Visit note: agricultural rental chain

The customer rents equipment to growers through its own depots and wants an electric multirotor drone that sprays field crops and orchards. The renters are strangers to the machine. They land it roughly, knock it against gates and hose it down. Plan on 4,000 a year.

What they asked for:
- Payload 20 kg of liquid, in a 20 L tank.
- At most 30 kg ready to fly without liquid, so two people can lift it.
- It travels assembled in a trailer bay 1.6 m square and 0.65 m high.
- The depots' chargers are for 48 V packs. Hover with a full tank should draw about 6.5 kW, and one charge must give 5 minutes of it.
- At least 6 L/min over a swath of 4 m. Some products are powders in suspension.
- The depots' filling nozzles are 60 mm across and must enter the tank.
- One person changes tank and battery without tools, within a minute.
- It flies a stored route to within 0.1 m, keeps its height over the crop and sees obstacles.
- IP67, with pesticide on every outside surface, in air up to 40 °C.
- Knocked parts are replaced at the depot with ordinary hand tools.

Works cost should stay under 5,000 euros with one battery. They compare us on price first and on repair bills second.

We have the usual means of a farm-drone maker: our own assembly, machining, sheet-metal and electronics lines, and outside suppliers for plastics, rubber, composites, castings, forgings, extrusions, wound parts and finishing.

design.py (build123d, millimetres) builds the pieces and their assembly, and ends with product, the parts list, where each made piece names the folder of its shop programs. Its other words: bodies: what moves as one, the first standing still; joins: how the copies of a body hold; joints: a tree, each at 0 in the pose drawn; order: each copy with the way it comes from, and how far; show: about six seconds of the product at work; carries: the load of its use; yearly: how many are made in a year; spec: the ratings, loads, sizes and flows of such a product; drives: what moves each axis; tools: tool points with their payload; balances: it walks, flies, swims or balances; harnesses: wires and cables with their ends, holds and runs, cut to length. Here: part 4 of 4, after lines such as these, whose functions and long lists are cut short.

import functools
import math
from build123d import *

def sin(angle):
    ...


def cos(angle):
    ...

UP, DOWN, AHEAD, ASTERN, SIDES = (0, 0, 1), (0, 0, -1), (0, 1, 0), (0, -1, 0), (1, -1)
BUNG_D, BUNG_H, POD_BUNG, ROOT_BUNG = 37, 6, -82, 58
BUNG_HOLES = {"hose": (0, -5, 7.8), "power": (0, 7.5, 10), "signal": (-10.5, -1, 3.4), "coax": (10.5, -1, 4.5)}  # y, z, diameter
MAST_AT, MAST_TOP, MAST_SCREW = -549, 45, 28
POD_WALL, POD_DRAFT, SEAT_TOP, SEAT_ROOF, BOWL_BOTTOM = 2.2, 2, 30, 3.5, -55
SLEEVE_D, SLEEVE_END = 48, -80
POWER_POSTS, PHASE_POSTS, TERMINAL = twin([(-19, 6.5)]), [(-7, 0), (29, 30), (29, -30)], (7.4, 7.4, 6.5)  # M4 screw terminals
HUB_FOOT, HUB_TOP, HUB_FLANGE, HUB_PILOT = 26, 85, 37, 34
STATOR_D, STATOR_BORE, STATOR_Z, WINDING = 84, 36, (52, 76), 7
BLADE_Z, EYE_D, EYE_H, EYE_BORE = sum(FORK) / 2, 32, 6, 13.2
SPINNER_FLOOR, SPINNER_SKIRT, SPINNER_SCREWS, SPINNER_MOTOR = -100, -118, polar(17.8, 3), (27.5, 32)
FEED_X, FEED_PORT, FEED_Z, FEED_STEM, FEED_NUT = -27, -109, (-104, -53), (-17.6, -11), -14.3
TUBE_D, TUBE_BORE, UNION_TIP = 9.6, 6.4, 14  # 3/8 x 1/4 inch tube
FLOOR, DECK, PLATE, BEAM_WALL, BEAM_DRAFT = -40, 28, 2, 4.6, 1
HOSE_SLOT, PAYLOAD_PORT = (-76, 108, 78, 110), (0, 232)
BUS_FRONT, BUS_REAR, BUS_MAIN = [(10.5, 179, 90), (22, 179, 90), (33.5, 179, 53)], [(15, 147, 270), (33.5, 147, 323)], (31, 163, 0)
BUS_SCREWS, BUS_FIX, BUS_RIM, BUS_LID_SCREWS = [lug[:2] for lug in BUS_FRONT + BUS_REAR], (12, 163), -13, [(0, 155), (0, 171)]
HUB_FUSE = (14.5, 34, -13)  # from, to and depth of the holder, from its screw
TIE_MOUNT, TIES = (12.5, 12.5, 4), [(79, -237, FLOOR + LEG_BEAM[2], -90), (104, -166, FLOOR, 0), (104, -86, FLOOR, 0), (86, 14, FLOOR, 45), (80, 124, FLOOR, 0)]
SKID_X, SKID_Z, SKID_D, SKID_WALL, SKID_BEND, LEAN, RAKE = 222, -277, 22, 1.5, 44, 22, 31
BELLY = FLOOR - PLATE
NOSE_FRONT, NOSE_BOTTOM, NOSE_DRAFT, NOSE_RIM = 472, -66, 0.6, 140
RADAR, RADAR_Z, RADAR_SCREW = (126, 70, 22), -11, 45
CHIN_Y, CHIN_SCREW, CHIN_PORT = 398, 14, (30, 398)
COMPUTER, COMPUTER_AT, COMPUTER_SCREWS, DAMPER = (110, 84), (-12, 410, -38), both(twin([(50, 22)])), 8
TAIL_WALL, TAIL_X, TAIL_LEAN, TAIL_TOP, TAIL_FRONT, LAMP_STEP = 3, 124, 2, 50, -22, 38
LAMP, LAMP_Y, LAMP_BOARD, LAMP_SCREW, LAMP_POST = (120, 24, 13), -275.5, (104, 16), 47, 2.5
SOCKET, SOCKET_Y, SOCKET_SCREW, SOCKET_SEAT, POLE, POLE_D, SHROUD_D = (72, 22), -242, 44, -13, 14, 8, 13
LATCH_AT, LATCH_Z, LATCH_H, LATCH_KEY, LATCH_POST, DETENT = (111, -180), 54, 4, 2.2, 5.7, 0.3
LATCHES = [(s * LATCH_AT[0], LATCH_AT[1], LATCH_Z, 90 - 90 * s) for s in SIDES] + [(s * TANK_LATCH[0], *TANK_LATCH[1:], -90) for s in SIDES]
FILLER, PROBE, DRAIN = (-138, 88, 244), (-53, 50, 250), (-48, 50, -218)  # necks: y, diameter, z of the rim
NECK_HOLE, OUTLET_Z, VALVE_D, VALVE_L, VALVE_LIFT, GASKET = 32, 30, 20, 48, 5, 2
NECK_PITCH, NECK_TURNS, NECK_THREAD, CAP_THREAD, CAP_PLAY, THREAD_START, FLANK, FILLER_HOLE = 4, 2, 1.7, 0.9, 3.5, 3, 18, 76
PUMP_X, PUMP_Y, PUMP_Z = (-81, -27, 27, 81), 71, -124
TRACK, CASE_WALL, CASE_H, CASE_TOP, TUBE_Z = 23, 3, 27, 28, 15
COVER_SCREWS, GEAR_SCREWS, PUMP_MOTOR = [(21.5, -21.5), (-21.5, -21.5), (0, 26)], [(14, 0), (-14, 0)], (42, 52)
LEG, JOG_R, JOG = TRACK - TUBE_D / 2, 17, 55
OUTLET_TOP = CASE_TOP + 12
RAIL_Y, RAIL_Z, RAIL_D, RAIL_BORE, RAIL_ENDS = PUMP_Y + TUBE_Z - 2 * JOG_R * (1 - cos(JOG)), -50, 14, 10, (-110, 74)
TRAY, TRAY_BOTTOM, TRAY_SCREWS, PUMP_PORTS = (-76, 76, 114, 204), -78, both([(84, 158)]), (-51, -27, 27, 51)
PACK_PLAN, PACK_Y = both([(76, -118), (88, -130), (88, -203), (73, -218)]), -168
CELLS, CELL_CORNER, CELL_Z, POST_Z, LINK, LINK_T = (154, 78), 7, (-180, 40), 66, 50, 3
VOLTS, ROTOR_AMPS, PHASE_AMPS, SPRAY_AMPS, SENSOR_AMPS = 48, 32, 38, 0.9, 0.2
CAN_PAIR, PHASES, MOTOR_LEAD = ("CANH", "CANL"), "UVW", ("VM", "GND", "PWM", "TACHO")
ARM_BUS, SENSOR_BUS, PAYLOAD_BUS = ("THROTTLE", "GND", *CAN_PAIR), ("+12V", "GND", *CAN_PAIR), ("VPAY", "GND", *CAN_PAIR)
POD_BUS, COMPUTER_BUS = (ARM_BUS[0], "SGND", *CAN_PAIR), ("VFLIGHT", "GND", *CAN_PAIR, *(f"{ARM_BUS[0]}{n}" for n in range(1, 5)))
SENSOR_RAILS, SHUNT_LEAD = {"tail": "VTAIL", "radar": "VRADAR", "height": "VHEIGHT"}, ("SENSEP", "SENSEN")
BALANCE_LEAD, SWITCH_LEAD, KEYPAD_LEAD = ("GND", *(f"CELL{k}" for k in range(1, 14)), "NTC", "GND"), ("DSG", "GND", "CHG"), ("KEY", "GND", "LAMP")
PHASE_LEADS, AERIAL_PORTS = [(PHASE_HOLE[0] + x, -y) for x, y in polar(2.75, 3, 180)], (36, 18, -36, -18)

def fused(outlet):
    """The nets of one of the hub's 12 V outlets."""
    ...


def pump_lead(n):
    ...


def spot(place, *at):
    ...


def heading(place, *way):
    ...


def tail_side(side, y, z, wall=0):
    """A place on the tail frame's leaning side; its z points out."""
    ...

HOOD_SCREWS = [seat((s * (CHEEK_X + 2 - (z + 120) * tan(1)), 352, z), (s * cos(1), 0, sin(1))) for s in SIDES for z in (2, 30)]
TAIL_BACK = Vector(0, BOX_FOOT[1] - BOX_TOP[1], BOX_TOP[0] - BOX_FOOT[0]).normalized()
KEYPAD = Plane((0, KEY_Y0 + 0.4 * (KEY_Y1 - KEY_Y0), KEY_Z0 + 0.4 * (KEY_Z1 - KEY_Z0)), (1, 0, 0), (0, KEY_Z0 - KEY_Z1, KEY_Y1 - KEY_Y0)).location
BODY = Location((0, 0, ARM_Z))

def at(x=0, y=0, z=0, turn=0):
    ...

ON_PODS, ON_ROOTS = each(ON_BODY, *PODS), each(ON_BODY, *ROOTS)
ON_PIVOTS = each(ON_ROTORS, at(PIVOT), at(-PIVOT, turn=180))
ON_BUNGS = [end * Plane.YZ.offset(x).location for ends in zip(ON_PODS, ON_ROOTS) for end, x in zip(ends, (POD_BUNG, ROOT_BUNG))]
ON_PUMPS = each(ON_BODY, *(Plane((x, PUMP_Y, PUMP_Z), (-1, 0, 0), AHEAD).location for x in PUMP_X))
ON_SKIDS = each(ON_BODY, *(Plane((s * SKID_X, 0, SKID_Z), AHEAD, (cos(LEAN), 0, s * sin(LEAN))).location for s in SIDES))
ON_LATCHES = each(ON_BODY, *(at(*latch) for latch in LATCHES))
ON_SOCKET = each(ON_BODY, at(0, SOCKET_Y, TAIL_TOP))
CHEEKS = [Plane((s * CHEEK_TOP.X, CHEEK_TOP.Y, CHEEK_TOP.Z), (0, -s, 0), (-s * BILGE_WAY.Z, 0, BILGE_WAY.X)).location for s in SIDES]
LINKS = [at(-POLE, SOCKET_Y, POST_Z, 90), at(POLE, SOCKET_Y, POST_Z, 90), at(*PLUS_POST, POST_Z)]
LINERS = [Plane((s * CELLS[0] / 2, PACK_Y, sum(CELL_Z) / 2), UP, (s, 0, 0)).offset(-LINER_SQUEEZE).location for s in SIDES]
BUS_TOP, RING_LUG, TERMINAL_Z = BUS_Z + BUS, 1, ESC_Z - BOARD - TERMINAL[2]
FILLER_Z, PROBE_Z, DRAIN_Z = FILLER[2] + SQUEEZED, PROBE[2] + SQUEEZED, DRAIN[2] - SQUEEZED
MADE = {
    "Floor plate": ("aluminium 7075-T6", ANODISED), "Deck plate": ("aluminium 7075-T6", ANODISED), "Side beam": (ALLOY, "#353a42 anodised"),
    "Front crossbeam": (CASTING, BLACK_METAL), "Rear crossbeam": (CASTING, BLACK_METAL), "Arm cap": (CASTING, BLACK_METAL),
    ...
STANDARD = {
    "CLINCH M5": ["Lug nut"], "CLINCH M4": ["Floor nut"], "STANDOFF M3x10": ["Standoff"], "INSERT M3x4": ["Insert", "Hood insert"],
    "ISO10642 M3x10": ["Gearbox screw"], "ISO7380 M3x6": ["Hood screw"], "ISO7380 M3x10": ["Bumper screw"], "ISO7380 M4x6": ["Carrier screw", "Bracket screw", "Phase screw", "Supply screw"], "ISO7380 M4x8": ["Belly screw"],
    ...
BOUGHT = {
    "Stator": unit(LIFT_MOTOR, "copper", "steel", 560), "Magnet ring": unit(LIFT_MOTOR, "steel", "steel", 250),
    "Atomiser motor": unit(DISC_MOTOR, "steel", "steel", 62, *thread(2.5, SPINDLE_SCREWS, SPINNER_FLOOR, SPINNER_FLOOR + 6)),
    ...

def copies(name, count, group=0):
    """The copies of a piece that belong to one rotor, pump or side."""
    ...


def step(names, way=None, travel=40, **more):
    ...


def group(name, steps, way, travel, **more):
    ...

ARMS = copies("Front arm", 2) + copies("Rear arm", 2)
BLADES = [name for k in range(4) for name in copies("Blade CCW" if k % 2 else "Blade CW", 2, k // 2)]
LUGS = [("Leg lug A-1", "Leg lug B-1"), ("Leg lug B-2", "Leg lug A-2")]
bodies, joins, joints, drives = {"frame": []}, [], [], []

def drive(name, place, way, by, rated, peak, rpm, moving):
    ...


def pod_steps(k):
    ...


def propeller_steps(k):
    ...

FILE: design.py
def pump_steps(k):
    n, (inner, outer) = k + 1, copies("Pump rotor", 2, k)
    rotor = [step(inner), step(copies("Roller pin", 3, k), AHEAD), step(copies("Roller", 3, k), AHEAD), step(outer, AHEAD)]
    return [step([f"Pump motor-{n}", f"Pump shaft-{n}"], ASTERN, 80), step(f"Pump case-{n}", AHEAD), step(copies("Gearbox screw", 2, k), AHEAD), *group(f"pump rotor {n}", rotor, AHEAD, 40),
            step(f"Pump tube-{n}", in_place="threaded"), step(copies("Hose clip", 2, k), UP), step(f"Pump union-{n}", UP), step(f"Pump cover-{n}", AHEAD), step(copies("Pump cover screw", 3, k), AHEAD)]


def skid_steps(k):
    place, (front, rear) = ON_SKIDS[k], LUGS[k]
    steps = [step(f"Skid-{k + 1}"), step(copies("Skid shoe", 2, k), along=f"Skid-{k + 1}"), step(front, heading(place, -sin(RAKE), cos(RAKE), 0), 60),
             step(rear, heading(place, sin(RAKE), cos(RAKE), 0), 60), step(copies("Skid pin", 2, k), heading(place, 0, 0, SIDES[k]))]
    return [*group(f"skid {k + 1}", steps, DOWN, 60), step(copies("Lug screw", 2, k) + copies("Leg screw", 2, k), DOWN, 25)]


def arm_steps(k):
    bungs = [step(bung, heading(ON_PODS[k], s, 0, 0), 80) for bung, s in zip(copies("Arm bung", 2, k), SIDES)]
    return group(f"arm {k + 1}", [step(ARMS[k]), *bungs], UP, 60)


def mast_steps(k):
    steps = [step(grommet, (0, 0, s)) for grommet, s in zip(copies("Coax grommet", 2, k), SIDES)]
    for clamp, nut, antenna, s in zip(copies("Antenna clamp", 2, k), copies("Stud nut", 2, k), ("Positioning antenna", "Radio antenna"), SIDES):
        steps += group(f"{antenna.lower()} {k + 1}", [step(clamp), step(f"{antenna}-{k + 1}", (0, 0, s)), step(nut, (0, 0, -s), 50)], (0, 0, s), 40)
    return steps + [step(screw, (0, 0, s)) for screw, s in zip(copies("Antenna screw", 2, k), SIDES)]


# Every thread in metal takes medium thread locker, which the joins don't list
# Barbs and the lip seal's rim are drawn as squeezed, and the shims, which are picked to leave 0.05 of end play, at 1 mm
# "glue" is sealant on the pod lenses and the battery's seams, retaining compound in the motors and leg lugs, and an adhesive back on pads, gaskets, mounts and keypad
for k in range(4):
    n = k + 1
    drive(f"rotor {n}", ON_PODS[k] * at(z=HUB_TOP), UP, [f"Stator-{n}", f"Magnet ring-{n}"], 6, 10, 2850,
          [f"{name}-{n}" for name in ("Bell", "Magnet ring", "Motor shaft", "Shaft clip", "Propeller clamp")] + copies("Clamp screw", 4, k)
          + [c for name in ("Bearing inner ring", "Shim", "Pivot sleeve", "Pivot bolt", "Pivot nut") for c in copies(name, 2, k)] + copies("Pivot washer", 4, k))
    drive(f"disc {n}", ON_PODS[k] * at(z=SPINNER_FLOOR), UP, [f"Atomiser motor-{n}", f"Atomiser spindle-{n}"], 0.03, 0.05, 16000, [f"Atomiser spindle-{n}", f"Disc-{n}", f"Disc nut-{n}"])
    drive(f"pump {n}", ON_PUMPS[k], AHEAD, [f"Pump motor-{n}", f"Pump shaft-{n}"], 0.55, 0.9, 650,
          [f"Pump shaft-{n}"] + copies("Pump rotor", 2, k) + copies("Roller pin", 3, k) + copies("Roller", 3, k))
    for b in (2 * k, 2 * k + 1):
        bodies[f"blade {b + 1}"] = [BLADES[b]]
        joints.append({"name": f"fold {b + 1}", "type": "hinge", "on": f"rotor {n}", "moves": f"blade {b + 1}", "at": spot(ON_PIVOTS[b], 0, 0, BLADE_Z), "axis": UP,
                       "range": [-90, 90], "holds_by": [f"Pivot washer-{2 * b + 1}", BLADES[b]]})
    beam = "Front crossbeam-1" if k < 2 else "Rear crossbeam-1"
    joins += [[half, ARMS[k], "clamp"] for half in (f"Arm cap-{n}", beam, f"Motor seat-{n}", f"Pod bowl-{n}")]
    joins += [[bung, ARMS[k], "press"] for bung in copies("Arm bung", 2, k)] + [[f"Arm grommet-{n}", beam, "press"]]
    joins += [[f"Stator-{n}", f"Stator hub-{n}", "glue"], [f"Magnet ring-{n}", f"Bell-{n}", "glue"], [f"Phase grommet-{n}", f"Stator hub-{n}", "press"],
              [f"Motor shaft-{n}", f"Bell-{n}", "press"], [f"Shaft seal-{n}", f"Atomiser housing-{n}", "press"], *([clip, f"Pump tube-{n}", "clamp"] for clip in copies("Hose clip", 2, k)),
              [f"Feed pipe-{n}", f"Feed elbow-{n}", "press"], [f"Feed union-{n}", f"Feed pipe-{n}", "press"], [f"Pump union-{n}", f"Pump tube-{n}", "press"], [f"Pump tube-{n}", "Manifold-1", "press"]]
    joins += [[c, f"Stator hub-{n}", "press"] for c in copies("Bearing outer ring", 2, k)] + [[c, f"Motor shaft-{n}", "press"] for c in copies("Bearing inner ring", 2, k)]
    joins += [[c, f"Motor seat-{n}", "glue"] for c in copies("Pod lens", 2, k) + copies("Thermal pad", 3, k) + [f"Pod gasket-{n}"]] + [[c, half, "press"] for c in copies("Roller pin", 3, k) for half in copies("Pump rotor", 2, k)]
    joins += [[c, f"Speed controller-{n}", "solder"] for c in copies("Controller terminal", 5, k)]
for k in range(2):
    joins += [[pin, lug, "press"] for pin, lug in zip(copies("Skid pin", 2, k), LUGS[k])] + [[c, f"Skid-{k + 1}", "glue"] for c in (*copies("Skid shoe", 2, k), *LUGS[k])]
    joins += [[half, ARMS[k + 2], "clamp"] for half in copies("Antenna clamp", 2, k)] + [[c, ARMS[k + 2], "press"] for c in copies("Coax grommet", 2, k)]
    joins += [[f"Cheek-{k + 1}", "Nose frame-1", "glue"], [f"Tank pad-{k + 1}", "Deck plate-1", "glue"], [f"Tail pad-{k + 1}", "Tail frame-1", "glue"],
              [f"Manifold plug-{k + 1}", "Manifold-1", "weld"], [f"Frame grommet-{k + 2}", "Rear crossbeam-1", "press"]]
for k in range(len(LATCHES)):
    bodies[f"latch {k + 1}"] = [f"Latch-{k + 1}"]
    joints.append({"name": f"latch {k + 1}", "type": "turn-slide", "on": "frame", "moves": f"latch {k + 1}", "at": ON_LATCHES[k].position, "axis": UP, "range": {"slide": [0, DETENT], "turn": [0, 90]},
                   "after": {f"latch {k + 1}.slide": DETENT}, "holds_by": [f"Latch O-ring-{k + 1}", f"Latch-{k + 1}"]})
joins += [[c, "Floor plate-1", "press"] for c in copies("Lug nut", 4) + copies("Floor nut", 10) + copies("Standoff", 4)] + [[c, "Nose frame-1", "press"] for c in copies("Insert", 4) + copies("Hood insert", 4)]
joins += [["Frame grommet-1", "Floor plate-1", "press"]] + [[c, "Front crossbeam-1", "press"] for c in copies("Nose grommet", 3)]
joins += [[c, "Floor plate-1" if z == FLOOR else "Leg beam-1", "glue"] for c, (_, _, z, _) in zip(copies("Tie mount", 2 * len(TIES)), 2 * TIES)]
joins += [[c, "Cell stack-1", "glue"] for c in copies("Cell liner", 2) + copies("Cell gap pad", 2)]
joins += [[c, panel, "press"] for k, panel in enumerate(("Power socket-1", "Floor plate-1")) for c in copies("Float grommet", 2, k)]
joins += [["Well trim-1", "Floor plate-1", "glue"], ["Tail vent-1", "Tail frame-1", "snap"], ["Battery foot-1", "Battery sleeve-1", "glue"],
          *(["Battery collar-1", c, "glue"] for c in ("Battery sleeve-1", "Battery head-1", "Power plug-1"))]
joins += [["Keypad-1", "Battery head-1", "glue"], ["Battery switch-1", "Cell stack-1", "glue"], ["Cell cushion-1", "Cell stack-1", "glue"],
          ["Outlet valve-1", "Tank-1", "weld"], ["Vent-1", "Filler cap-1", "snap"], ["Filler gasket-1", "Filler cap-1", "press"]]

bodies["tank"] = ["Tank-1", "Level probe-1", "Strainer-1", "Outlet valve-1", "Valve O-ring-1", "Drain O-ring-1", "Probe gasket-1", "Drain gasket-1"]
bodies |= {"filler cap": ["Filler cap-1", "Filler gasket-1", "Vent-1"], "probe cap": ["Neck cap-1"], "drain cap": ["Neck cap-2"]}
bodies["battery"] = [c for name, count in {"Battery sleeve": 1, "Battery foot": 1, "Battery head": 1, "Battery screw": 8, "Cell cushion": 1, "Cell liner": len(LINERS), "Cell stack": 1, "Battery switch": 1,
                                           "Battery board": 1, "Battery board screw": 2, "Power plug": 1, "Plug screw": 2, "Cell link": 2, "Shunt": 1, "Link screw": 6, "Keypad": 1, "Battery handle": 1,
                                           "Handle washer": 2, "Handle screw": 2, "Battery collar": 1, "Cell gap pad": 2}.items() for c in copies(name, count)]
joints += [{"name": "tank", "type": "slide", "on": "frame", "moves": "tank", "at": spot(BODY, 0, RAIL_Y, 0), "axis": UP, "range": [0, 340], "comes_out": True, "holds_by": "hand",
            "after": {"latch 3.turn": 90, "latch 4.turn": 90}},
           *({"name": cap, "type": "screw", "on": "tank", "moves": cap, "at": spot(BODY, 0, y, z), "axis": way, "pitch": NECK_PITCH, "range": [0, 1620], "comes_out": True}
             for cap, (y, _, z), way in (("filler cap", FILLER, UP), ("probe cap", PROBE, UP), ("drain cap", DRAIN, DOWN))),
           {"name": "battery", "type": "slide", "on": "frame", "moves": "battery", "at": spot(BODY, 0, PACK_Y, TAIL_TOP), "axis": UP, "range": [0, 280], "comes_out": True, "holds_by": "hand",
            "after": {**{f"latch {n}.turn": 90 for n in range(1, 5)}, "tank": 340}}]

STARBOARD, PORT = (1, 0, 0), (-1, 0, 0)
order = [
    step("Floor plate-1"), step(copies("Lug nut", 4) + copies("Floor nut", 6) + copies("Standoff", 4), UP), step(copies("Floor nut", 10)[6:], DOWN),
    step("Well trim-1", ASTERN), step(copies("Float grommet", 2, 1), UP), step(["Front crossbeam-1", "Rear crossbeam-1", "Leg beam-1"], UP), step(copies("Floor screw", 10), DOWN),
    step("Side beam-1", STARBOARD), step(copies("Side screw", 8), STARBOARD, 15), step("Side beam-2", PORT), step(copies("Side screw", 8, 1), PORT, 15),
    step("Bus carrier-1", UP, 80), step(copies("Carrier screw", 4), UP), step(copies("Bus bar", 2), UP, 70), step(copies("Bus screw", 2), UP),
    step("Hub fuse-1", UP), step("Terminal screw-1", UP),
    step([*copies("Tie mount", 2 * len(TIES)), "Frame grommet-1"], UP), step(copies("Frame grommet", 3)[1:], ASTERN, 10),
    *(step(f"Arm grommet-{k}", heading(root, -1, 0, 0), 10) for k, root in enumerate(ON_ROOTS, 1)),
    *group("tail", [step("Tail frame-1"), *group("socket", [step("Power socket-1"), step(copies("Float grommet", 2), DOWN), step(copies("Float sleeve", 2), DOWN)], DOWN, 120),
                    step(copies("Socket screw", 2), DOWN), step("Tail vent-1", TAIL_BACK), step("Lamp board-1", UP)], UP, 110),
    step(copies("Tail screw", 4), heading(tail_side(1, 0, 0), 0, 0, 1)), step(copies("Tail screw", 4, 1), heading(tail_side(-1, 0, 0), 0, 0, 1)), step(copies("Tail foot screw", 2), DOWN),
    *skid_steps(0), *skid_steps(1),
    *group("nose", [step("Nose frame-1"), step(copies("Insert", 4), UP), *(step(copies("Hood insert", 2, k), heading(HOOD_SCREWS[2 * k], 0, 0, 1), 15) for k in range(2)),
                    *(step(f"Cheek-{k + 1}", heading(place, 0, 0, 1)) for k, place in enumerate(CHEEKS)),
                    step("Radar-1", AHEAD), step(copies("Radar screw", 2), ASTERN), step("Height sensor-1", DOWN), step(copies("Sensor screw", 2), UP)], AHEAD, 120),
    step(copies("Nose screw", 4), AHEAD), step(copies("Nose grommet", 3), ASTERN, 16), step("Hub board-1", UP, 200), step(copies("Hub screw", 4), UP), step(copies("Damper", 4), UP),
    step("Flight board-1", UP, 150), step("Computer lid-1", UP, 150), step(copies("Computer screw", 4), UP),
    *group("manifold", [step("Manifold-1"), step("Manifold plug-1", PORT), step("Manifold plug-2", STARBOARD)], DOWN, 70), step(copies("Float sleeve", 2, 1), UP), step(copies("Manifold screw", 2), UP),
    step("Spray board-1", DOWN), step(copies("Spray board screw", 4), DOWN),
    *group("pumps", [step("Pump bracket-1"), *(s for k in range(4) for s in pump_steps(k))], DOWN, 60), step(copies("Bracket screw", 4), DOWN, 130),
    *(s for k in range(4) for s in arm_steps(k)), step(copies("Arm cap", 4), UP), step(copies("Arm screw", 16), UP), *mast_steps(0), *mast_steps(1),
    *(s for k in range(4) for s in pod_steps(k)),
    step(copies("Terminal screw", 10)[1:] + copies("Main terminal screw", 2), UP), step("Bus cover-1", UP, 70), step(copies("Bus cover screw", 2), UP),
    step("Tail lens-1", UP), step(copies("Lamp screw", 2), DOWN), step("Belly cover-1", DOWN), step(copies("Belly screw", 2), DOWN),
    step("Deck plate-1", UP, 120), step(copies("Deck screw", 4) + copies("Tank pad", 2) + copies("Tail pad", 2), UP), step("Cradle-1", UP, 120), step(copies("Cradle screw", 4), UP, 80),
    step("Hood-1", UP, 160), *(step(copies("Hood screw", 2, k), heading(HOOD_SCREWS[2 * k], 0, 0, 1), 15) for k in range(2)),
    *group("battery", [step("Battery sleeve-1"), step("Battery foot-1", DOWN), step(copies("Battery screw", 4), DOWN),
                       *group("cells", [step("Cell stack-1"), step("Cell cushion-1", DOWN), *(step(f"Cell liner-{k}", heading(place, 0, 0, 1)) for k, place in enumerate(LINERS, 1)),
                                        step("Battery switch-1", UP), step("Cell gap pad-1", AHEAD), step("Cell gap pad-2", ASTERN), step("Battery board-1", UP), step(copies("Battery board screw", 2), UP)], UP, 250),
                       step("Battery collar-1", UP), step("Power plug-1", UP, 50), step(["Shunt-1", *copies("Cell link", 2)], UP), step(copies("Link screw", 6), UP),
                       *group("battery head", [step("Battery head-1"), step("Keypad-1", heading(KEYPAD, 0, 0, 1)), step("Battery handle-1", UP),
                                               step(copies("Handle washer", 2), UP), step(copies("Handle screw", 2), UP)], UP, 50),
                       step(copies("Battery screw", 4, 1), UP, 60), step(copies("Plug screw", 2), DOWN)], UP, 280),
    *(step(copies(name, 4), UP) for name in ("Latch", "Latch O-ring", "Latch washer", "Latch screw")),
    *group("tank", [step("Tank-1"), step("Outlet valve-1", DOWN), step("Valve O-ring-1", DOWN), step("Drain gasket-1", DOWN),
                    *group("strainer", [step("Strainer-1"), step("Drain O-ring-1", UP, 60)], DOWN, 60), step("Neck cap-2", DOWN, 20, lead=NECK_PITCH, at=spot(BODY, 0, DRAIN[0], DRAIN[2])),
                    step("Probe gasket-1", UP), step("Level probe-1", UP, 420), step("Neck cap-1", UP, 20, lead=NECK_PITCH, at=spot(BODY, 0, PROBE[0], PROBE[2])),
                    *group("filler cap", [step("Filler cap-1"), step("Filler gasket-1", DOWN), step("Vent-1", UP)], UP, 20, lead=NECK_PITCH, at=spot(BODY, 0, FILLER[0], FILLER[2]))], UP, 360),
    *(s for k in range(4) for s in propeller_steps(k)),
]

# ---------------------------------------------------------------- wiring
# 48 V: cells (13S, 18 Ah) > protection switch (150 A, cut by the battery board and its button) and shunt > plug and socket > 25 mm2 leads, 136 A in the hover > bus bars
#   > arm lead, 33 A, unfused since a blown fuse drops the aircraft > speed controller > lift motor (three phases of 38 A, sensorless); its 2 A fuse > atomiser motor, with speed order and tacho
#   > 7.5 A fuse on the bar > hub lead > hub board: 5 A fuse > payload cable > spray board > four 2 A fuses > pump motors, with speed order and tacho
#     and its own 0.5 A fuse > flight board (3.3 V there, with the four aerials on coax)
# 12 V, 1 A: converter on the hub board > a 0.5 A fuse for each radar and the tail lamp
# CAN: a star from the hub board to flight board, speed controllers, spray board, radars and, through the plug's signal pins, the battery board;
#   twisted pairs, 60 ohm at the star point. A pulse line from the flight board to each speed controller backs it up
# Liquid: strainer > suction hose > outlet valve > manifold > pump > arm hose > feed pipe > disc
CUT_LENGTHS = {
    "Arm cable 1": [110, 465, 229], "Arm cable 2": [110, 465, 238], "Arm cable 3": [110, 675, 358], "Arm cable 4": [110, 675, 354], "Arm hose 1": [275, 465, 76],
    "Arm hose 2": [268, 465, 76], "Arm hose 3": [255, 675, 76], "Arm hose 4": [325, 675, 76], "Arm lead 1": [51, 51, 465, 85, 68, 125],
    "Arm lead 2": [51, 51, 465, 85, 68, 125], "Arm lead 3": [51, 51, 675, 85, 88, 145], "Arm lead 4": [51, 51, 675, 85, 88, 149], "Atomiser lead 1": [150],
    "Atomiser lead 2": [150], "Atomiser lead 3": [150], "Atomiser lead 4": [150], "Balance lead": [80], "Computer lead": [65], "Data lead": [60],
    "Height cable": [61], "Hub lead": [105, 47, 70], "Keypad lead": [135], "Main lead 1": [47, 97, 81, 109, 125, 67],
    "Main lead 2": [47, 97, 81, 109, 123, 67, 70, 130, 245], "Payload cable": [185], "Phase leads 1": [54, 51, 51], "Phase leads 2": [54, 51, 51],
    "Phase leads 3": [54, 51, 51], "Phase leads 4": [54, 51, 51], "Positioning antenna cable 1": [640], "Positioning antenna cable 2": [648], "Pump lead 1": [136],
    "Pump lead 2": [120], "Pump lead 3": [120], "Pump lead 4": [136], "Radar cable": [170], "Radio antenna cable 1": [640], "Radio antenna cable 2": [642],
    "Shunt lead": [50], "Suction hose": [520], "Switch lead": [65],
}
COLOURS = {"GND": "black", "CANH": "yellow", "CANL": "green", "PWM": "blue", "TACHO": "white", "NTC": "white", "KEY": "white", "THROTTLE": "white", "CHG": "blue", "SENSEN": "white", "U": "blue", "V": "yellow"}
DRESSED = {"dressed": True}  # bent by hand in the frame and the pod; between its two bungs a wire lies loose in the arm
PAIRS, TWISTED = "2x2x0.14 twisted pair cable", {"cover": "twisted"}
harnesses = []


def harness(name, after, ends, runs, laid={}, **contents):
    """Each run is its first end, its points and its last end; the lengths come from the cutting list."""
    runs = [{"via": [first, length, *rest], **laid} for (first, *rest), length in zip(runs, CUT_LENGTHS[name])]
    harnesses.append({"name": name, "after": after, "ends": ends, "runs": runs, **contents})


def on_board(board, number, **more):
    return {"board": board, "ref": f"J{number}", **more}


def on_piece(copy, by, place, point, out, **more):
    return {"on": copy, "by": by, "at": spot(place, *point), "out": heading(place, *out), **more}


def on_bus(side, lug, size=4, **more):
    x, y, turn = lug
    return on_piece(f"Bus bar-{1 if side > 0 else 2}", f"ring M{size}", BODY, (side * x, y, BUS_TOP), (side * cos(turn), sin(turn), 0), row=UP, **more)


def on_terminal(k, j, toward):
    """A ring lug on a speed controller: its three phases, then minus and plus."""
    x, y = (PHASE_POSTS + POWER_POSTS)[j]
    return on_piece(copies("Controller terminal", 5, k)[j], "ring M4", ON_PODS[k], (x, y, TERMINAL_Z), Vector(toward[0] - x, toward[1] - y).normalized(), row=DOWN)


def in_bungs(k, hole):
    """The slack is drawn back through the foam once the pod is shut."""
    return {hold: {"by": f"Arm bung-{j + 1}", "at": spot(ON_BUNGS[j], *BUNG_HOLES[hole][:2], BUNG_H / 2), "along": heading(ON_PODS[k], 1, 0, 0), "after": f"Pod screw-{6 * k + 6}"}
            for j, hold in enumerate(("outer", "inner"), 2 * k)}


def via(*points, place=BODY, side=1):
    return [spot(place, side * x, y, z) for x, y, z in points]


def colour(net):
    return COLOURS.get(net.rstrip("1234"), "red")


def cable(name, after, a, b, points, kind, d, nets=(), amps=0, laid={}):
    """A cable or hose from a to b, pin to pin; the first two cores carry the supply."""
    cores = [[net, str(k), str(k), colour(net), amps if k < 3 else 0] for k, net in enumerate(nets, 1)]
    harness(name, after, {"a": a, "b": b}, [["a", *points, "b"]], laid, cables=[{"kind": kind, "d": d, "from": "a", "to": "b", **({"cores": cores} if cores else {})}])


def lead(name, after, a, b, points, size, nets, amps=0.05, laid={}):
    """Single wires from a to b, pin to pin."""
    harness(name, after, {"a": a, "b": b}, [["a", *points, "b"]], laid, wires=[[net, f"a.{k}", f"b.{k}", f"{size} silicone {colour(net)}", amps if k < 3 else 0.05] for k, net in enumerate(nets, 1)])


HUB, FLIGHT, SPRAY, GAUGE = "Hub board-1", "Flight board-1", "Spray board-1", "Battery board-1"
HUB_AMPS = 4
MAIN_AMPS = 4 * (ROTOR_AMPS + 1) + HUB_AMPS
for k, s in enumerate(SIDES):
    ties = {f"t{j}": {"tie": f"Tie mount-{len(TIES) * k + j}", "at": spot(BODY, s * x, y, z + TIE_MOUNT[2] + 6), "along": (-s * sin(turn), cos(turn), 0)} for j, (x, y, z, turn) in enumerate(TIES, 1)}
    ends = {"pole": on_piece("Power socket-1", "lead", ON_SOCKET[0], (s * SOCKET[0] / 2, 3, -45), (s, 0, 0)), "bus": on_bus(s, BUS_MAIN, 5, mm2=25)}
    runs = [["pole", "t1"], ["t1", *via((100, -226, -13), (107, -200, -22), side=s), "t2"], ["t2", "t3"],
            ["t3", *via((104, -22, -30), side=s), "t4"], ["t4", *via((68, 47, -21), (76, 86, -26), side=s), "t5"], ["t5", *via((70, 155, -26), side=s), "bus"]]
    wires = [["+48V" if s > 0 else "GND", "pole.1", "bus.1", f"25 mm2 silicone {'red' if s > 0 else 'black'}", MAIN_AMPS]]
    if s < 0:  # the port lead takes the battery's CAN pair and the lamp's wires along
        ends |= {"hub": on_board(HUB, 6), "lamp": on_board("Lamp board-1", 1, out=DOWN), "data": on_piece("Power socket-1", "lead", ON_SOCKET[0], (-20, 0, -50), DOWN)}
        runs += [["data", *via((-32, -241, -12)), "t1"], ["lamp", *via((0, LAMP_Y, 20), (-14, -266, -4), (-44, -246, -12)), "t1"],
                 ["t5", *via((-80, 170, -32), (-50, 220, -32), (-26, 254, -10), (-26, 276, -9), (-23, 308, -16)), "hub"]]
        wires += [[net, f"hub.{j}", to, f"AWG26 silicone {colour(net)}", 0.1] for j, (net, to) in enumerate(zip((SENSOR_RAILS["tail"] + ">+12V", *SENSOR_BUS[1:]), ("lamp.1", "lamp.2", "data.1", "data.2")), 1)]
    harness(f"Main lead {k + 1}", "Computer screw-1", ends, runs, {"cover": "braid"} if s < 0 else {}, holds=ties, wires=wires)

harness("Hub lead", "Computer screw-1", {"hub": on_board(HUB, 1), "minus": on_bus(-1, BUS_FRONT[0]),
                                         "plus": on_piece("Hub fuse-1", "lead", BODY * at(*BUS_SCREWS[0], BUS_TOP), (0, HUB_FUSE[1], HUB_FUSE[2] / 2), AHEAD)},
        [["hub", *via((-7, 314, -6), (0, 275, 2)), "y"], ["y", *via((8, 227, -16)), "plus"], ["y", *via((-8, 226, -14), (-10, 210, -26)), "minus"]],
        holds={"y": {"at": spot(BODY, 0, 240, 2), "along": ASTERN}},
        wires=[["+48V", "plus.1", "hub.2", "AWG18 silicone red", HUB_AMPS], ["GND", "minus.1", "hub.1", "AWG18 silicone black", HUB_AMPS]])
lead("Computer lead", "Computer screw-1", on_board(HUB, 8), on_board(FLIGHT, 1), via((COMPUTER_AT[0], 359, -12)), "AWG26", COMPUTER_BUS, SENSOR_AMPS)
cable("Radar cable", "Computer screw-1", on_piece("Radar-1", "lead", BODY, (0, NOSE_FRONT, RADAR_Z + 20), ASTERN), on_board(HUB, 9), via((10, 430, 6), (46, 362, -8)), PAIRS, 3.5, fused("radar"), SENSOR_AMPS)
cable("Height cable", "Hub screw-1", on_piece("Height sensor-1", "lead", BODY, (*CHIN_PORT, NOSE_BOTTOM), UP), on_board(HUB, 10), via((CHIN_PORT[0], 384, -47)), PAIRS, 3.5, fused("height"), SENSOR_AMPS)
cable("Payload cable", "Spray board screw-1", on_board(HUB, 7), on_board(SPRAY, 1), via((10, 308, -9), (0, 268, -9), (0, 242, -18), (0, *PAYLOAD_PORT[1:], BELLY), (0, 210, -57)), "2x2x0.5 twisted pair cable", 5.7, PAYLOAD_BUS, 4 * SPRAY_AMPS)

# Through the centre frame to each arm: its pump, the hose's way from there, and the terminals and ways of its near and far pole
ARM_PUMPS = (0, 3, 1, 2)
HOSE_WAYS = [[(-63, 90, -36), (-62, 112, -20), (-58, 150, -10), (-57, 185, -8), (-68, 209, -7)], [(99, 91, -40), (97, 112, -23), (82, 145, -12), (64, 178, -8), (68, 207, -7)],
             [(-8, 88, -45), (2, 101, -17), (30, 116, -7), (65, 116, -6)], [(45, 86, -40), (37, 95, -7), (10, 110, 10), (-35, 122, 7), (-68, 115, -3)]]
FRONT_POLES = {s: [(BUS_FRONT[2], []), (BUS_FRONT[1], [(40, 211, -3), (0, 210, -14 + 3 * s)])] for s in SIDES}  # the far poles cross one above the other
REAR_POLES = {s: [(BUS_REAR[1], []), (BUS_REAR[0], [(62, 122, 4), (32, 120, -18 + 3 * s), (2, 119, -24 + 3 * s)])] for s in SIDES}
for k, (pod, root, s) in enumerate(zip(ON_PODS, ON_ROOTS, (-1, 1, 1, -1))):
    n, front, esc = k + 1, k < 2, f"Speed controller-{k + 1}"

    poles = dict(zip(("plus", "minus")[::s], (FRONT_POLES if front else REAR_POLES)[s]))
    ends = {pole: on_bus(side, poles[pole][0]) for pole, side in zip(("plus", "minus"), SIDES)} | {end: on_terminal(k, j, (SLEEVE_END, y)) for end, j, (_, y) in zip(("low", "high"), (3, 4), POWER_POSTS)}
    harness(f"Arm lead {n}", "Arm screw-1", ends, [["low", "outer"], ["high", "outer"], ["outer", "inner"], ["inner", "y"], *(["y", *via(*points, side=s), pole] for pole, (_, points) in poles.items())], DRESSED,
            holds=in_bungs(k, "power") | {"y": {"at": spot(root, -24, 0, BUNG_HOLES["power"][1]), "along": heading(root, -1, 0, 0)}},
            wires=[["+48V", "plus.1", "high.1", "AWG10 silicone red", ROTOR_AMPS + 1], ["GND", "minus.1", "low.1", "AWG10 silicone black", ROTOR_AMPS + 1]])
    port_z, cores = -8 if front else 0, (f"{POD_BUS[0]}>{ARM_BUS[0]}{n}", f"{POD_BUS[1]}>{ARM_BUS[1]}", *CAN_PAIR)
    to_hub = via(*([(58, 222, 0), (38, 240, -6)] if front else [(80, 135, 19), (48, 200, 19)]), (35, 258, port_z), (35, 278, port_z), (46 if front else 36, 308, -16), side=s)
    harness(f"Arm cable {n}", f"@seat {n}", {"a": on_board(esc, 2, fitted_in_place=True), "b": on_board(HUB, n + 1, keyed="label")},
            [["a", *via((2, -20, -17), (-24, -14, -10), (-48, -11, -2), place=pod), "outer"], ["outer", "inner"], ["inner", spot(root, -10, *BUNG_HOLES["signal"][:2]), *to_hub, "b"]], DRESSED,
            holds=in_bungs(k, "signal"), cables=[{"kind": PAIRS, "d": 3.5, "from": "a", "to": "b", "cores": [[net, str(j), str(j), colour(ARM_BUS[j - 1]), 0.01] for j, net in enumerate(cores, 1)]}])
    pump = ARM_PUMPS[k]
    ends = {"a": on_piece(f"Pump union-{pump + 1}", "fitting", ON_PUMPS[pump], (-LEG, OUTLET_TOP + UNION_TIP, TUBE_Z), AHEAD),
            "b": on_piece(f"Feed union-{n}", "fitting", pod, (FEED_X, 0, FEED_Z[1] + UNION_TIP), UP)}
    harness(f"Arm hose {n}", f"@seat {n}", ends, [["a", *via(*HOSE_WAYS[k]), spot(root, -10, *BUNG_HOLES["hose"][:2]), "inner"], ["inner", "outer"], ["outer", spot(pod, -44, 0, -7), "b"]],
            holds=in_bungs(k, "hose"), cables=[{"kind": "PU hose 8x5", "d": 8, "from": "a", "to": "b"}])
    harness(f"Phase leads {n}", f"Controller screw-{4 * n}", {end: place for j, (phase, (x, y)) in enumerate(zip(PHASES, PHASE_LEADS)) for end, place in (
            (phase + "1", on_piece(f"Stator-{n}", "lead", pod, (x, y, STATOR_Z[0] - WINDING), DOWN)), (phase + "2", on_terminal(k, j, (x, y))))},
            [[phase + "1", spot(pod, x, y, 20), phase + "2"] for phase, (x, y) in zip(PHASES, PHASE_LEADS)],
            wires=[[phase, phase + "1.1", phase + "2.1", f"AWG12 silicone {colour(phase)}", PHASE_AMPS] for phase in PHASES])
    lead(f"Atomiser lead {n}", f"@seat {n}", on_piece(f"Atomiser motor-{n}", "lead", pod, (0, 0, SPINNER_FLOOR + SPINNER_MOTOR[1]), UP), on_board(esc, 3),
         via((1, -1, -44), (16, -14, -28), (30, 0, -20), (22, 18, -16), place=pod), "AWG24", MOTOR_LEAD, SPRAY_AMPS)
    lead(f"Pump lead {n}", "Bracket screw-1", on_piece(f"Pump motor-{n}", "lead", ON_PUMPS[k], (0, PUMP_MOTOR[0] / 2, -40), AHEAD), on_board(SPRAY, n + 1, keyed="label"),
         via((PUMP_X[k], 48, -86), (PUMP_X[k], 74, -78), (PUMP_X[k] * 0.95, 92, -72), (PUMP_PORTS[k], 112, -56)), "AWG24", pump_lead(n), SPRAY_AMPS)
    for j, (aerial, up) in enumerate(zip(("Positioning antenna", "Radio antenna"), SIDES)):
        if not front:
            port = 2 * (k - 2) + j
            x, (y, z, _) = COMPUTER_AT[0] + AERIAL_PORTS[port], BUNG_HOLES["coax"]
            cable(f"{aerial} cable {k - 1}", f"Antenna screw-{2 * k - 2}", on_piece(f"{aerial}-{k - 1}", "lead", pod, (MAST_AT, 0, up * (MAST_TOP - 8)), (0, 0, -up)), on_board(FLIGHT, port + 2, exit=(s, 0, 0)),
                  via((MAST_AT, 0, up * 17), (MAST_AT - 25, y, z + up), place=pod) + via((ROOT_BUNG + 20, y, z + 0.8 * up), (-10, y, z + 0.8 * up), place=root)
                  + via((72, 135, 20 + 2 * up), (36, 200, 19 + 2 * up), (28 + 2 * up, 258, 4), (28 + 2 * up, 280, 4), side=s)
                  + via((x + 6 * s, 335, -6), (x + 12 * s, 362, -27)), "coax", 1.4, laid=DRESSED)

lead("Balance lead", "Battery board screw-1", on_piece("Cell stack-1", "lead", BODY, (-2, PACK_Y + 12, CELL_Z[1]), UP, row=AHEAD), on_board(GAUGE, 1), via((-20, PACK_Y + 13, 78)), "AWG26", BALANCE_LEAD)
lead("Switch lead", "Battery board screw-1", on_piece("Battery switch-1", "lead", BODY, (14, PACK_Y - 6, POST_Z - 8), UP), on_board(GAUGE, 2), via((-8, PACK_Y - 6, 72)), "AWG26", SWITCH_LEAD)
lead("Data lead", "Link screw-1", on_piece("Power plug-1", "lead", BODY, (-29, SOCKET_Y, POST_Z), UP), on_board(GAUGE, 3), via((-33, -222, 76)), "AWG26", CAN_PAIR, laid=TWISTED)
lead("Shunt lead", "Link screw-1", on_piece("Shunt-1", "lead", BODY * LINKS[0], (LINK / 2, 4, LINK_T + 2), AHEAD), on_board(GAUGE, 5), via((-26, -208, 73), (-28, -194, 72)), "AWG26", SHUNT_LEAD, laid=TWISTED)
lead("Keypad lead", "Link screw-1", on_piece("Keypad-1", "lead", BODY, KEYPAD.position, DOWN), on_board(GAUGE, 4), via((0, -228, 74), (-2, -196, 82), (-30, -184, 84), (-52, -196, 76)), "AWG26", KEYPAD_LEAD)
cable("Suction hose", "Outlet valve-1", on_piece("Outlet valve-1", "fitting", BODY, (0, RAIL_Y, OUTLET_Z + 20), UP), on_piece("Strainer-1", "fitting", BODY, (0, DRAIN[0], DRAIN_Z + 46), UP),
      via((8, 70, 125), (30, 18, 168), (42, -30, 110), (28, -40, -60)), "PU hose 12x8", 12)  # its slack lets the strainer come 100 out of the neck

pieces = {name: {"folder": name.lower().replace(" ", "_"), "material": material, "finish": finish} for name, (material, finish) in MADE.items()}
pieces |= {name: {"bought": kind} for kind, names in STANDARD.items() for name in names} | BOUGHT


def running(rotors, spray=0):
    """Neighbouring rotors turn opposite ways."""
    return {f"{name} {k + 1}": turn for k in range(4) for name, turn in (("rotor", rotors if k % 2 else -rotors), ("disc", -3 * spray), ("pump", -spray)) if turn}


product = {
    "name": "Crop-spraying quadcopter", "yearly": 4000, "balances": True,
    "pieces": pieces, "bodies": bodies, "joins": joins, "joints": joints, "drives": drives, "order": order, "harnesses": harnesses,
    "tools": [{"on": "Tank-1", "at": spot(BODY, 0, 0, 80), "payload_kg": 20}],
    "carries": [{"on": ["Tank-1"], "newtons": 200}],
    "show": [{"move": {f"fold {b}": 50 for b in (1, 6, 8)}, "seconds": 0.8}, {"move": {f"fold {b}": 0 for b in (1, 6, 8)}, "seconds": 0.7},
             {"move": running(720), "seconds": 1.5}, {"move": running(3600, 1080), "seconds": 3.5, "steady": True}],
    "spec": {"grams": 26000, "volts": VOLTS, "watts": VOLTS * MAIN_AMPS,  # 19.5 kg dry and the 6.5 kg battery
             "ip": 67,
             "loads": [{"on": f"Motor seat-{n}", "newtons": 200, "way": UP, "at": spot(pod, 0, 0, SEAT_TOP)} for n, pod in enumerate(ON_PODS, 1)],
             "flows": [{"of": "water", "bar": 1, "in": spot(pod, FEED_X, 0, FEED_Z[1] + UNION_TIP - 1), "out": spot(pod, FEED_X + 15, 0, FEED_PORT), "bore": 3} for pod in ON_PODS]},
}
